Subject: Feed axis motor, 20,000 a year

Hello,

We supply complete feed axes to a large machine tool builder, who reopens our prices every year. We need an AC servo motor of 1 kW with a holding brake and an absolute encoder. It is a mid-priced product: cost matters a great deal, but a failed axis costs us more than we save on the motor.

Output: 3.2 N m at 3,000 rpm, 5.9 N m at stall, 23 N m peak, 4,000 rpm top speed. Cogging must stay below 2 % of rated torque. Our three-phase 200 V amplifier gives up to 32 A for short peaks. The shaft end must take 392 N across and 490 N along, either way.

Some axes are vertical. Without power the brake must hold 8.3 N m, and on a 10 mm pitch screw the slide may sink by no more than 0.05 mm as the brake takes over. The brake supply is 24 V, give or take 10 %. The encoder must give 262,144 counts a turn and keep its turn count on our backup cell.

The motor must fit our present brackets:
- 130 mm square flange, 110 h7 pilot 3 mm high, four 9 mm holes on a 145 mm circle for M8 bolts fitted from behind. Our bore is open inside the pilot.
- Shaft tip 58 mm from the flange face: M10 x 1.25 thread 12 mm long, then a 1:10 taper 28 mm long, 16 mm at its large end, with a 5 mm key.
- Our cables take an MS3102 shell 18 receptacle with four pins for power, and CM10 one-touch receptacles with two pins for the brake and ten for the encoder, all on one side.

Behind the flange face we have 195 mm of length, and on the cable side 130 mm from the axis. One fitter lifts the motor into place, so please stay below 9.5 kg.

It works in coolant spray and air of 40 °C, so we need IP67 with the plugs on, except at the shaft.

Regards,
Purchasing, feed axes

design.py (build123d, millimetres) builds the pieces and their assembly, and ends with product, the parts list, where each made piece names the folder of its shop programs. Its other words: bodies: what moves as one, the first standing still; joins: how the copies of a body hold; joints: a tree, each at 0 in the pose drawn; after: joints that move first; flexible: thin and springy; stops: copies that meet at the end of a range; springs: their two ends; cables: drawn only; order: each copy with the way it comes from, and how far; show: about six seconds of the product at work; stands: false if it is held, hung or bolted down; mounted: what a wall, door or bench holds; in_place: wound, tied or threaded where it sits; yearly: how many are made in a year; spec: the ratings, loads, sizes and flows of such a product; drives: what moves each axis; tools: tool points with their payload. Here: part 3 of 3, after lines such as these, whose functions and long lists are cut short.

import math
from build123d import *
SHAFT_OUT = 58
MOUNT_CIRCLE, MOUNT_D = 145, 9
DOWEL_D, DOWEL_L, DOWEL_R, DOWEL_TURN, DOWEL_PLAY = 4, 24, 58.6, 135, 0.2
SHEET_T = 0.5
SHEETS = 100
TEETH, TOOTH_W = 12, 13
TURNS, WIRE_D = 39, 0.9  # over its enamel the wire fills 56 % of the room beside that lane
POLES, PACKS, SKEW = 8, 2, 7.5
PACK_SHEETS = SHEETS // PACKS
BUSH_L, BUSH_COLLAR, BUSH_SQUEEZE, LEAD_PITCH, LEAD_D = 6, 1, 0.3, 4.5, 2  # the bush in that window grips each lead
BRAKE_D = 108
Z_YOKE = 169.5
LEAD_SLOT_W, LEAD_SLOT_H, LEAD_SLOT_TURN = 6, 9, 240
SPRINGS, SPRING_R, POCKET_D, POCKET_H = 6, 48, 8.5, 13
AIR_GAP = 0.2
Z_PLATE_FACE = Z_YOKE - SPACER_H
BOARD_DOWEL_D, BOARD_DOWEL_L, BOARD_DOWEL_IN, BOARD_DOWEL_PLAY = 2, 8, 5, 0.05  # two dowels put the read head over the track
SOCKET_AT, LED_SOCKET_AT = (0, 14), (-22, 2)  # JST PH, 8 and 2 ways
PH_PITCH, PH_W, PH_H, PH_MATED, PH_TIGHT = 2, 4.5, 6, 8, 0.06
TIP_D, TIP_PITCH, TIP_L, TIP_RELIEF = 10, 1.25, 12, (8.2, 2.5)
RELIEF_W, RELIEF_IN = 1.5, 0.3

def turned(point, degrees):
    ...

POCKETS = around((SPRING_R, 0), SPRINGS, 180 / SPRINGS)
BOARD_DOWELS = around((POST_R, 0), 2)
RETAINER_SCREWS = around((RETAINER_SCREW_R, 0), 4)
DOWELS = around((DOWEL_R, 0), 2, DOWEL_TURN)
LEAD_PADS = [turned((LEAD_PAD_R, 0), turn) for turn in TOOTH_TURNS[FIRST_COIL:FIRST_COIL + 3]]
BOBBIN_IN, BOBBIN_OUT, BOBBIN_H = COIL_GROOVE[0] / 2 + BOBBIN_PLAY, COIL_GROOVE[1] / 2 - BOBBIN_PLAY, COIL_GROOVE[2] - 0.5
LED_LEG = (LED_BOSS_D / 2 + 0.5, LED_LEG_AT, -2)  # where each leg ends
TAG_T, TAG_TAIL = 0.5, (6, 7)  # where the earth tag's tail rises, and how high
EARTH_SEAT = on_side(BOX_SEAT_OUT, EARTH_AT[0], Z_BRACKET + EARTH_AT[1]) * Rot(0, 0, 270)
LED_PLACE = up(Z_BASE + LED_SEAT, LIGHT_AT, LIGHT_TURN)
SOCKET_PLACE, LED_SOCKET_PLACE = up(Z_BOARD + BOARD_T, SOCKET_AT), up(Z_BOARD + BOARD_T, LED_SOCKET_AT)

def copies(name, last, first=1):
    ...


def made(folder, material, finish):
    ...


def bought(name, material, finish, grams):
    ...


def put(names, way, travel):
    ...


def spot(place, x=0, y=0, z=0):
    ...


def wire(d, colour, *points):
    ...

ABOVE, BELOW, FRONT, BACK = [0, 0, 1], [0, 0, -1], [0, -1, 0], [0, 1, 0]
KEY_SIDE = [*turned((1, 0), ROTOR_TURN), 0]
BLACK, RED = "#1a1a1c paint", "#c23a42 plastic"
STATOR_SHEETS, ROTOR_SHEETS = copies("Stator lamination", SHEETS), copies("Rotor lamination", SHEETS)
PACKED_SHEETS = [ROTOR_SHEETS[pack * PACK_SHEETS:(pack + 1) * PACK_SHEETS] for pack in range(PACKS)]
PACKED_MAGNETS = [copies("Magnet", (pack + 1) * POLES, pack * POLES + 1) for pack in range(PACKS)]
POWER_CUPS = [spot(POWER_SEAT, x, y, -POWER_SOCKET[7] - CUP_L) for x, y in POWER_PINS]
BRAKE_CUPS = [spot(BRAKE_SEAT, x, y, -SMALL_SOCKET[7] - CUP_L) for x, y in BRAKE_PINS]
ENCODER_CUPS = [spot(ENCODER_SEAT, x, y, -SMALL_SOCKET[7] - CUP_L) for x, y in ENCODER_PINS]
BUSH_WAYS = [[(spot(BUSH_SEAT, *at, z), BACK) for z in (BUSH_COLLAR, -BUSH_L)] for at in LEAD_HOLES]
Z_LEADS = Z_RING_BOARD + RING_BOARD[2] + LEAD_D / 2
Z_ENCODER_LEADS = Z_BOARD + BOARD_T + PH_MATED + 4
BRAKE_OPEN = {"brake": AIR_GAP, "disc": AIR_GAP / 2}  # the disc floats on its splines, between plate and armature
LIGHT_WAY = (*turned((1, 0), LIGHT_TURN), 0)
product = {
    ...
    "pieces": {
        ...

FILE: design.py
        "Lead bush": made("lead_bush", "silicone", "black rubber"),
        "Power gasket": made("power_gasket", "rubber NBR", "black rubber"),
        "Small gasket": made("small_gasket", "rubber NBR", "black rubber"),
        "Power cap": made("power_cap", "LDPE", RED) | {"flexible": True},
        "Small cap": made("small_cap", "LDPE", RED) | {"flexible": True},
        # only the wire is bought: both kinds of coil are wound here, and each is drawn as one solid
        "Coil": bought(f"enamelled copper wire {WIRE_D} mm, class F, {TURNS} turns, 0.165 ohm", "copper", "copper", 35),
        "Brake coil": bought("enamelled copper wire 0.335 mm, class F, 690 turns, 30 ohm, 24 V 19 W", "copper", "copper", 125),
        "Magnet": bought("neodymium block magnet N38SH 24.8 x 22 x 4.5, nickel plated", "neodymium", "nickel", 18.4),
        "Taper key": bought("parallel key DIN6885 A 5 x 5 x 20, steel C45", "steel C45", "bright steel", 3.7),
        "Core key": bought("parallel key DIN6885 A 5 x 5 x 40, steel C45", "steel C45", "bright steel", 7.6),
        "Hub key": bought("parallel key DIN6885 A 5 x 5 x 12, steel C45", "steel C45", "bright steel", 2.1),
        "Front bearing inner ring": bought("deep groove ball bearing 6205-2Z, 25 x 52 x 15", "bearing steel 100Cr6", "bright steel", 42),
        "Front bearing outer ring": bought("deep groove ball bearing 6205-2Z, 25 x 52 x 15", "bearing steel 100Cr6", "bright steel", 88),
        "Rear bearing inner ring": bought("deep groove ball bearing 6203-2Z, 17 x 40 x 12", "bearing steel 100Cr6", "bright steel", 20),
        "Rear bearing outer ring": bought("deep groove ball bearing 6203-2Z, 17 x 40 x 12", "bearing steel 100Cr6", "bright steel", 45),
        "Wave washer": bought("wave spring washer for bearing 6203, 39.6 x 33.2 x 0.5, 3.2 high when free, 70 N at 1.9", "spring steel", "bright steel", 1.4) | {"flexible": True},
        "Shaft circlip": bought("shaft circlip DIN 471 25 x 1.2, groove 23.9 x 1.3", "spring steel", "blackened spring steel", 1.8),
        "Hub circlip": bought("shaft circlip DIN 471 16 x 1, groove 15.2 x 1.1", "spring steel", "blackened spring steel", 0.7),
        "Oil seal": bought("rotary shaft seal 22 x 40 x 7, type A, fkm", "rubber FKM", "black rubber", 13),
        "Dust seal": bought("rotary shaft seal 15 x 24 x 7, type AS, fkm", "rubber FKM", "black rubber", 4.8),
        "Seal sleeve": bought("inner ring IR 12 x 15 x 12, hardened to 60 HRC, plunge ground for seals", "bearing steel 100Cr6", "bright steel", 5.9),
        # both kinds of O-ring are drawn as they sit, stretched by 2 % and by 1 % on their spigots
        "Body O-ring": bought("O-ring 122 x 1, NBR 70", "rubber NBR", "black rubber", 0.4),
        "Encoder O-ring": bought("O-ring 74 x 1.5, NBR 70", "rubber NBR", "black rubber", 0.5),
        "Tie bolt": {"bought": "ISO4762 M5x80", "finish": "zinc steel"},
        "Housing bolt": {"bought": "ISO4762 M5x45", "finish": "zinc steel"},
        "Dowel": {"bought": f"ISO2338 {DOWEL_D}x{DOWEL_L}"},
        "Board dowel": {"bought": f"ISO2338 {BOARD_DOWEL_D}x{BOARD_DOWEL_L}"},
        "Retainer screw": {"bought": "ISO7380 M4x10"},
        "Brake screw": {"bought": "ISO7380 M4x20"},
        "Base screw": {"bought": "ISO4762 M4x14", "finish": "zinc steel"},
        "Hub screw": {"bought": "ISO7380 M4x12"},
        "Magnet body screw": {"bought": "ISO4762 M4x10"},
        "Box screw": {"bought": "ISO4762 M3x12", "finish": "zinc steel"},
        "Power receptacle screw": {"bought": "ISO4762 M3x10", "finish": "zinc steel"},
        "Cover screw": {"bought": "ISO7045 M3x14", "finish": "zinc steel"},
        "Board screw": {"bought": "ISO7045 M3x8"},
        "Small receptacle screw": {"bought": "ISO7045 M2.5x6", "finish": "zinc steel"},
        "Earth screw": {"bought": "ISO7045 M4x8"},
        "Washer M4": {"bought": "ISO7089 M4", "finish": "zinc steel"},
        "Lock washer M3": bought("spring lock washer M3, DIN 7980, square section, 3.1 x 5.6 x 1", "spring steel, zinc plated", "zinc steel", 0.11),
        "Lock washer M4": bought("spring lock washer M4, DIN 7980, square section, 4.1 x 7 x 1.2", "spring steel, zinc plated", "zinc steel", 0.19),
        "Lock washer M5": bought("spring lock washer M5, DIN 7980, square section, 5.1 x 8.8 x 1.6", "spring steel, zinc plated", "zinc steel", 0.42),
        "Toothed washer M3": bought("toothed lock washer M3, DIN 6797 A, 3.2 x 6 x 0.4", "spring steel, zinc plated", "zinc steel", 0.05),
        "Gap shim": bought("shim ring 5 x 10 x 0.5, steel, DIN 988", "steel", "bright steel", 0.23),
        "Earth tag": bought("earth ring terminal for M4, right-angle, 8 x 0.5, for 1.25 mm2", "brass, tinned", "tin", 0.27),
        "Code disc": bought("chrome-on-glass absolute code disc, 51 mm, 18 bit, bore 18 ground true to the track", "glass", "clear", 4.5),
        "Turn magnet": bought("ring magnet 24 x 18 x 1.5, magnetised across, neodymium", "neodymium", "nickel", 2.2),
        "LED": bought("infrared LED with collimating lens, TO-46, 850 nm, 20 mA", "steel and glass", "nickel", 0.4),
        "Optical sensor": bought("optical encoder sensor chip, 18 bit absolute, SPI, 3.3 V", "epoxy", "black plastic", 0.2),
        "Mask": bought("chrome-on-glass reticle 6 x 6 x 1.1", "glass", "clear", 0.1),
        "Encoder socket": bought("JST PH header B8B-PH, 8 ways, 2 A", "PA6", "white plastic", 0.5),
        "Encoder plug": bought("JST PH plug PHR-8, 8 ways, 2 A", "PA6", "white plastic", 0.4),
        "LED socket": bought("JST PH header B2B-PH, 2 ways, 2 A", "PA6", "white plastic", 0.2),
        "LED plug": bought("JST PH plug PHR-2, 2 ways, 2 A", "PA6", "white plastic", 0.1),
        "Power receptacle": bought("circular connector MS3102E18-10P, sealed panel receptacle, 4 pins, 500 V, 23 A", "aluminium alloy", "#2e302a paint", 32),
        "Brake receptacle": bought("circular connector CM10-R2P, one-touch, sealed panel receptacle, 2 pins, 200 V, 10 A", "zinc alloy", "nickel", 17),
        "Encoder receptacle": bought("circular connector CM10-R10P, one-touch, sealed panel receptacle, 10 pins, 200 V, 3 A", "zinc alloy", "nickel", 18),
    },
    "bodies": {
        "stator": ["Flange-1"],
        "rotor": ["Shaft-1", *ROTOR_SHEETS, *copies("Magnet", PACKS * POLES), *copies("End plate", 2), "Taper key-1", "Core key-1", "Hub key-1", "Front bearing inner ring-1", "Rear bearing inner ring-1", "Shaft circlip-1",
                  "Hub circlip-1", "Brake hub-1", "Seal sleeve-1", "Gap shim-1", "Disc hub-1", "Code disc-1", "Turn magnet-1", "Lock washer M4-12", "Hub screw-1"],
        "armature": ["Armature-1"],
        "disc": ["Disc carrier-1", *copies("Lining", 2)],
    },
    "joins": [
        # the warm frame is shrunk over the core, whose first sheets lie in the seat's relief
        *[[sheet, "Frame-1", "press"] for sheet in STATOR_SHEETS[round(RELIEF_W / SHEET_T):]],
        *[[dowel, "Frame-1", "press"] for dowel in copies("Dowel", len(DOWELS))],
        # six laser seams run along the stack, in the notches of its rim
        *[[a, b, "weld"] for a, b in zip(STATOR_SHEETS, STATOR_SHEETS[1:])],
        # the coils trap the liners and the insulators, and a varnish dip bonds them all to the whole core
        *[[liner, STATOR_SHEETS[SHEETS // 2], "glue"] for liner in copies("Slot liner", TEETH)],
        *[[f"Tooth insulator-{k + 1}", STATOR_SHEETS[-1 if k < TEETH else 0], "glue"] for k in range(2 * TEETH)],
        *[[f"Coil-{k % TEETH + 1}", f"Tooth insulator-{k + 1}", "glue"] for k in range(2 * TEETH)],
        *[[coil, "Ring board-1", "solder"] for coil in copies("Coil", TEETH)],
        ["Lead bush-1", "Rear bracket-1", "press"],
        *[[sheet, "Shaft-1", "press"] for sheet in ROTOR_SHEETS + copies("End plate", 2)],
        # the rotor's sheets are bonded into packs as they stack up in the die
        *[[a, b, "glue"] for sheets in PACKED_SHEETS for a, b in zip(sheets, sheets[1:])],
        *[[magnet, sheets[PACK_SHEETS // 2], "glue"] for sheets, magnets in zip(PACKED_SHEETS, PACKED_MAGNETS) for magnet in magnets],
        ["Front bearing inner ring-1", "Shaft-1", "press"], ["Rear bearing inner ring-1", "Shaft-1", "press"], ["Seal sleeve-1", "Shaft-1", "press"],
        # keys are tapped into P9 keyways, and the seals' rubber is 0.2 over its H8 bore; all are drawn at the nominal size
        ["Taper key-1", "Shaft-1", "press"], ["Core key-1", "Shaft-1", "press"], ["Hub key-1", "Shaft-1", "press"],
        ["Oil seal-1", "Flange-1", "press"], ["Dust seal-1", "Encoder base-1", "press"],
        ["Shaft circlip-1", "Shaft-1", "snap"], ["Hub circlip-1", "Shaft-1", "snap"],
        # the retainer's screws have no room for lock washers under the rotor, so adhesive locks their threads
        *[[screw, "Flange-1", "glue"] for screw in copies("Retainer screw", len(RETAINER_SCREWS))],
        *[[dowel, "Encoder base-1", "press"] for dowel in copies("Board dowel", len(BOARD_DOWELS))],
        # coil, bobbin and the leads in their slot are potted in epoxy, which is not drawn
        ["Bobbin-1", "Magnet body-1", "glue"], ["Brake coil-1", "Bobbin-1", "glue"],
        ["Lining-1", "Disc carrier-1", "glue"], ["Lining-2", "Disc carrier-1", "glue"],
        ["Code disc-1", "Disc hub-1", "glue"], ["Turn magnet-1", "Code disc-1", "glue"], ["LED-1", "Encoder base-1", "glue"],
        ["Optical sensor-1", "Encoder board-1", "solder"], ["Mask-1", "Optical sensor-1", "glue"],
        ["Encoder socket-1", "Encoder board-1", "solder"], ["LED socket-1", "Encoder board-1", "solder"],
        # the plugs hold by their contacts and a friction lock, and pull out by hand
        ["Encoder plug-1", "Encoder socket-1", "press"], ["LED plug-1", "LED socket-1", "press"],
        # the small receptacles' screws clamp through a gasket, so adhesive locks their threads
        *[[screw, "Brake housing-1" if k < 4 else "Encoder cover-1", "glue"] for k, screw in enumerate(copies("Small receptacle screw", 8))],
        # the shipping caps are stretched on, and pulled off before the plugs go on
        ["Power cap-1", "Power receptacle-1", "press"], ["Small cap-1", "Brake receptacle-1", "press"], ["Small cap-2", "Encoder receptacle-1", "press"],
        ["Label-1", "Frame-1", "glue"],
    ],
    "joints": [
        {"name": "shaft", "type": "hinge", "on": "stator", "moves": "rotor", "at": [0, 0, SHAFT_OUT], "axis": ABOVE, "after": BRAKE_OPEN},
        {"name": "brake", "type": "slide", "on": "stator", "moves": "armature", "at": [0, 0, Z_YOKE], "axis": ABOVE, "range": [0, AIR_GAP]},
        {"name": "disc", "type": "slide", "on": "rotor", "moves": "disc", "at": [0, 0, Z_PLATE_FACE], "axis": ABOVE, "range": [0, AIR_GAP], "after": {"brake": AIR_GAP}},
    ],
    "stops": [
        {"joint": "brake", "at": 0, "between": ["Armature-1", "Lining-2"]}, {"joint": "brake", "at": AIR_GAP, "between": ["Armature-1", "Magnet body-1"]},
        {"joint": "disc", "at": 0, "between": ["Lining-1", "Fixed plate-1"]}, {"joint": "disc", "at": AIR_GAP, "between": ["Lining-2", "Armature-1"]},
    ],
    "springs": [{"copy": f"Brake spring-{k + 1}", "from": ["armature", [*at, Z_YOKE - AIR_GAP]], "to": ["stator", [*at, Z_YOKE + POCKET_H]]} for k, at in enumerate(POCKETS)],
    "drives": [
        {"joint": "shaft", "by": ["Coil-1", "Magnet-1"], "rated": 3.2, "peak": 23, "speed": 24000, "brake": True},
    ],
    "tools": [{"on": "Shaft-1", "at": [0, 0, 0], "payload_kg": 50}],
    # Supplies, all from the amplifier's cabinet, which also holds their breaker and fuses:
    #   U, V, W, earth: 200 V three-phase from the servo amplifier, which limits the current, 3.5 A rated, 6.6 A at stall, 29 A peak. Power receptacle, four leads of 1.25 mm2 in FEP,
    #     the phases through the lead bush to the ring board, four coils in series a phase, star. The earth lead has a screw of its own in the rear bracket.
    #     The box is bonded to the bracket by its bare pads, and the receptacle's shell to the box by four toothed washers and screws in bare threads.
    #   Brake: 24 V DC, 0.8 A, from the brake contact and its surge absorber. Brake receptacle, two leads of 0.5 mm2, brake coil.
    #   Encoder: 5 V, 0.1 A, and 3.6 V from the backup cell. Encoder receptacle, eight leads, plug, encoder board, which feeds the LED, the optical sensor,
    #     the two turn sensors and the thermistor, and answers on two RS-422 pairs, each behind a TVS array at the plug.
    #   The stop button cuts the amplifier's contactor and the 24 V, so that the springs close the brake.
    # The encoder's receptacle, leads and plug come as one tested harness in a braided sleeve, 35 longer than drawn. The power and brake leads are soldered
    # to their cups and sleeved, as a servo's are, with 40 to spare, so that the receptacle can be drawn out
    "cables": [
        wire(LEAD_D, "red", (POWER_CUPS[0], BACK), *BUSH_WAYS[0], ((-3, -51.5, Z_LEADS + 1.6), (-1, 0.1, 0.05)), ((*LEAD_PADS[0], Z_LEADS), (-1, -0.1, -0.2))),
        wire(LEAD_D, "white", (POWER_CUPS[1], BACK), ((9.3, -74.5, 140.3), (-0.3, 1, 2)), *BUSH_WAYS[1], ((*LEAD_PADS[1], Z_LEADS), (1, 0.35, 0))),
        wire(LEAD_D, "black", (POWER_CUPS[2], BACK), ((15, -74.5, 140.3), (-0.7, 1, 2)), *BUSH_WAYS[2], ((17.3, -52.1, Z_LEADS + 0.8), (1, 0.5, 0.1)), ((27, -46.8, Z_LEADS + 1), (1, 0.7, 0)), ((*LEAD_PADS[2], Z_LEADS), (1, 0.9, -0.1))),
        wire(LEAD_D, "green", (POWER_CUPS[3], BACK), (spot(EARTH_SEAT, TAG_TAIL[0] + LEAD_D / 2, 0, TAG_TAIL[1] - 3), BACK)),
        *[wire(1.3, "blue", (cup, BACK), ((*turned((BRAKE_D / 2, side), LEAD_SLOT_TURN), cup[2]), (*turned((-1, 0), LEAD_SLOT_TURN), 0)),
               ((*turned((BOBBIN_OUT - 0.5, side), LEAD_SLOT_TURN), cup[2]), (*turned((-1, 0), LEAD_SLOT_TURN), 0))) for cup, side in zip(BRAKE_CUPS, (-1.3, 1.3))],
        *[wire(0.9, colour, (cup, BACK), ((PH_PITCH * (k - 3.5), -10, Z_ENCODER_LEADS), BACK), ((PH_PITCH * (k - 3.5), SOCKET_AT[1] - 4.5, Z_ENCODER_LEADS), BACK), (spot(SOCKET_PLACE, PH_PITCH * (k - 3.5), 0, PH_MATED), BELOW))
          for k, (cup, colour) in enumerate(zip(ENCODER_CUPS[1:], ("red", "black", "orange", "blue", "white", "green", "yellow", "grey")))],
        *[wire(0.8, colour, (spot(LED_PLACE, LED_LEG[0], side * LED_LEG[1], LED_LEG[2]), LIGHT_WAY), (spot(LED_PLACE, 10, side * LED_LEG[1], 4), ABOVE), (spot(LED_PLACE, 10, side * LED_LEG[1], 15), ABOVE),
               ((-25 - side, 10, Z_ENCODER_LEADS), (0.35, -1, 0)), (spot(LED_SOCKET_PLACE, -side * PH_PITCH / 2, 0, PH_MATED), BELOW)) for side, colour in ((-1, "red"), (1, "black"))],
    ],
    "order": [
        {"put": ["Flange-1"]},
        put(["Front bearing inner ring-1", "Front bearing outer ring-1"], ABOVE, 25),
        put("Bearing retainer-1", ABOVE, 10),
        put(copies("Retainer screw", len(RETAINER_SCREWS)), ABOVE, 20),

        {"group": "rotor", "steps": [
            *[{"group": name, "steps": [{"put": [sheets[0]]}, *[put(sheet, way, 5) for sheet in sheets[1:]], put(magnets, way, 30)]}
              for name, way, sheets, magnets in zip(("front pack", "rear pack"), (BELOW, ABOVE), PACKED_SHEETS, PACKED_MAGNETS)],
            {"put": ["Shaft-1"]},
            put("End plate-1", ABOVE, 130),
            put("Core key-1", KEY_SIDE, 40),
            put("@front pack", ABOVE, 130),
            put("@rear pack", ABOVE, 105),
            put("End plate-2", ABOVE, 80),
            put(["Rear bearing inner ring-1", "Rear bearing outer ring-1"], ABOVE, 75),
            put("Seal sleeve-1", ABOVE, 25),
            put("Hub key-1", KEY_SIDE, 40),
        ]},
        put("@rotor", ABOVE, 90),
        put("Shaft circlip-1", BELOW, 70),
        put("Oil seal-1", BELOW, 70),
        {"group": "stator", "steps": [
            {"group": "wound core", "steps": [
                {"put": [STATOR_SHEETS[0]]},
                *[put(sheet, ABOVE, 5) for sheet in STATOR_SHEETS[1:]],
                put(copies("Slot liner", TEETH), ABOVE, 60),
                put(copies("Tooth insulator", TEETH), ABOVE, 30),
                put(copies("Tooth insulator", 2 * TEETH, TEETH + 1), BELOW, 30),
                {"put": copies("Coil", TEETH), "in_place": "wound"},
                put("Ring board-1", ABOVE, 10),
            ]},
            {"put": ["Frame-1"]},
            put(copies("Dowel", len(DOWELS)), BELOW, 30),
            put("@wound core", ABOVE, 70),
            put("Body O-ring-1", BELOW, 10),
            put("Body O-ring-2", ABOVE, 20),
        ]},
        put("@stator", ABOVE, 145),  # in a guide, because the magnets pull sideways
        put("Wave washer-1", ABOVE, 60),
        put("Rear bracket-1", ABOVE, 80),  # the phase leads go through its window while it still hangs clear, and are drawn after as it comes down
        put("Lead bush-1", FRONT, 15),  # slid along the leads
        put(copies("Lock washer M5", 4), BELOW, 70),
        put(copies("Tie bolt", 4), BELOW, 150),
        put("Brake hub-1", ABOVE, 60),
        put("Hub circlip-1", ABOVE, 50),
        put("Body O-ring-3", ABOVE, 55),
        {"group": "brake", "steps": [
            {"put": ["Magnet body-1"]},
            {"group": "brake winding", "steps": [{"put": ["Bobbin-1"]}, {"put": ["Brake coil-1"], "in_place": "wound"}]},
            put("@brake winding", BELOW, 20),
            put(copies("Brake spring", SPRINGS), BELOW, 20),
            put("Armature-1", BELOW, 10),
            put(copies("Spacer", 3), BELOW, 15),
            {"group": "friction disc", "steps": [{"put": ["Disc carrier-1"]}, put("Lining-1", BELOW, 5), put("Lining-2", ABOVE, 5)]},
            put("@friction disc", BELOW, 15),  # on a splined mandrel in the magnet body's bore, until the screws are tight
            put("Fixed plate-1", BELOW, 10),
            put(copies("Lock washer M4", 3), BELOW, 10),
            put(copies("Brake screw", 3), BELOW, 25),
            put("Brake housing-1", ABOVE, 40),
            put(copies("Lock washer M4", 7, 4), ABOVE, 10),
            put(copies("Magnet body screw", 4), ABOVE, 20),
            put("Small gasket-1", FRONT, 10),
            put("Brake receptacle-1", FRONT, 20),
            put(copies("Small receptacle screw", 4), FRONT, 20),
        ]},
        put("@brake", ABOVE, 60),  # opened by 24 V at its receptacle, so that the disc floats on to the hub's lead-in while the shaft is rocked
        put(copies("Lock washer M5", 8, 5), ABOVE, 25),
        put(copies("Housing bolt", 4), ABOVE, 65),
        {"group": "encoder base", "steps": [
            {"put": ["Encoder base-1"]},
            put("Dust seal-1", BELOW, 15),
            put("LED-1", ABOVE, 15),
            put(copies("Board dowel", len(BOARD_DOWELS)), ABOVE, 10),
            put("Encoder O-ring-1", BELOW, 10),
            put("Encoder O-ring-2", ABOVE, 15),
        ]},
        put("@encoder base", ABOVE, 25),
        put(copies("Washer M4", 4), ABOVE, 15),
        put(copies("Lock washer M4", 11, 8), ABOVE, 15),
        put(copies("Base screw", 4), ABOVE, 30),
        put("Gap shim-1", ABOVE, 15),
        # the disc is trued on a centring microscope before its elastic adhesive is cured, which lies on the collar and leaves the bore dry
        {"group": "code wheel", "steps": [{"put": ["Disc hub-1"]}, put("Code disc-1", ABOVE, 8), put("Turn magnet-1", ABOVE, 8)]},
        put("@code wheel", ABOVE, 15),  # at any angle: the finished encoder stores the poles' zero, and its once-a-turn error, on the test stand
        put("Lock washer M4-12", ABOVE, 10),
        put("Hub screw-1", ABOVE, 20),
        {"group": "read head", "steps": [{"put": ["Encoder board-1"]}, put("Optical sensor-1", BELOW, 5), put("Mask-1", BELOW, 5), put(["Encoder socket-1", "LED socket-1"], ABOVE, 5)]},
        put("@read head", ABOVE, 10),
        put(copies("Lock washer M3", 3), ABOVE, 10),
        put(copies("Board screw", 3), ABOVE, 20),
        {"group": "encoder cover", "steps": [
            {"put": ["Encoder cover-1"]},
            put("Small gasket-2", FRONT, 10),
            put("Encoder receptacle-1", FRONT, 20),  # plug first, end on through the hole
            put(copies("Small receptacle screw", 8, 5), FRONT, 20),
        ]},
        put(["Encoder plug-1", "LED plug-1"], ABOVE, 10),  # with the cover held beside the board
        put("@encoder cover", ABOVE, 35),
        put(copies("Lock washer M3", 7, 4), ABOVE, 30),
        put(copies("Cover screw", 4), ABOVE, 45),
        put("Earth tag-1", FRONT, 10),
        put("Lock washer M4-13", FRONT, 15),
        put("Earth screw-1", FRONT, 20),
        put("Box gasket-1", FRONT, 30),
        put("Power box-1", FRONT, 15),
        put(copies("Lock washer M3", 11, 8), FRONT, 30),
        put(copies("Box screw", 4), FRONT, 40),
        put("Power gasket-1", FRONT, 10),
        put("Power receptacle-1", FRONT, 20),
        put(copies("Toothed washer M3", 4), FRONT, 25),
        put(copies("Power receptacle screw", 4), FRONT, 35),
        put(["Power cap-1", *copies("Small cap", 2)], FRONT, 70),
        put("Taper key-1", KEY_SIDE, 20),
        put("Label-1", [-1, 0, 0], 10),
    ],
    "show": [
        {"move": BRAKE_OPEN, "seconds": 0.4},
        {"move": {"shaft": 1080}, "seconds": 2.4},
        {"move": {"shaft": 900}, "seconds": 0.9},
        {"move": {"shaft": 0}, "seconds": 2},
        {"move": {"brake": 0, "disc": 0}, "seconds": 0.4},
    ],
    "stands": False,
    "mounted": ["Flange-1"],
    "spec": {
        "grams": 8500, "volts": 200, "watts": 1000, "ip": 67,  # with the plugs on, and not at the shaft's seal
        "mates": [["Flange-1", f"PCD {MOUNT_CIRCLE}"], ["Shaft-1", f"M{TIP_D}x{TIP_PITCH}"]],
        "loads": [{"on": "Shaft-1", "newtons": 392, "way": [1, 0, 0], "at": [0, 0, 0]}, {"on": "Shaft-1", "newtons": 490, "way": BELOW, "at": [0, 0, 0]}, {"joint": "shaft", "newton_metres": 23}],
    },
}
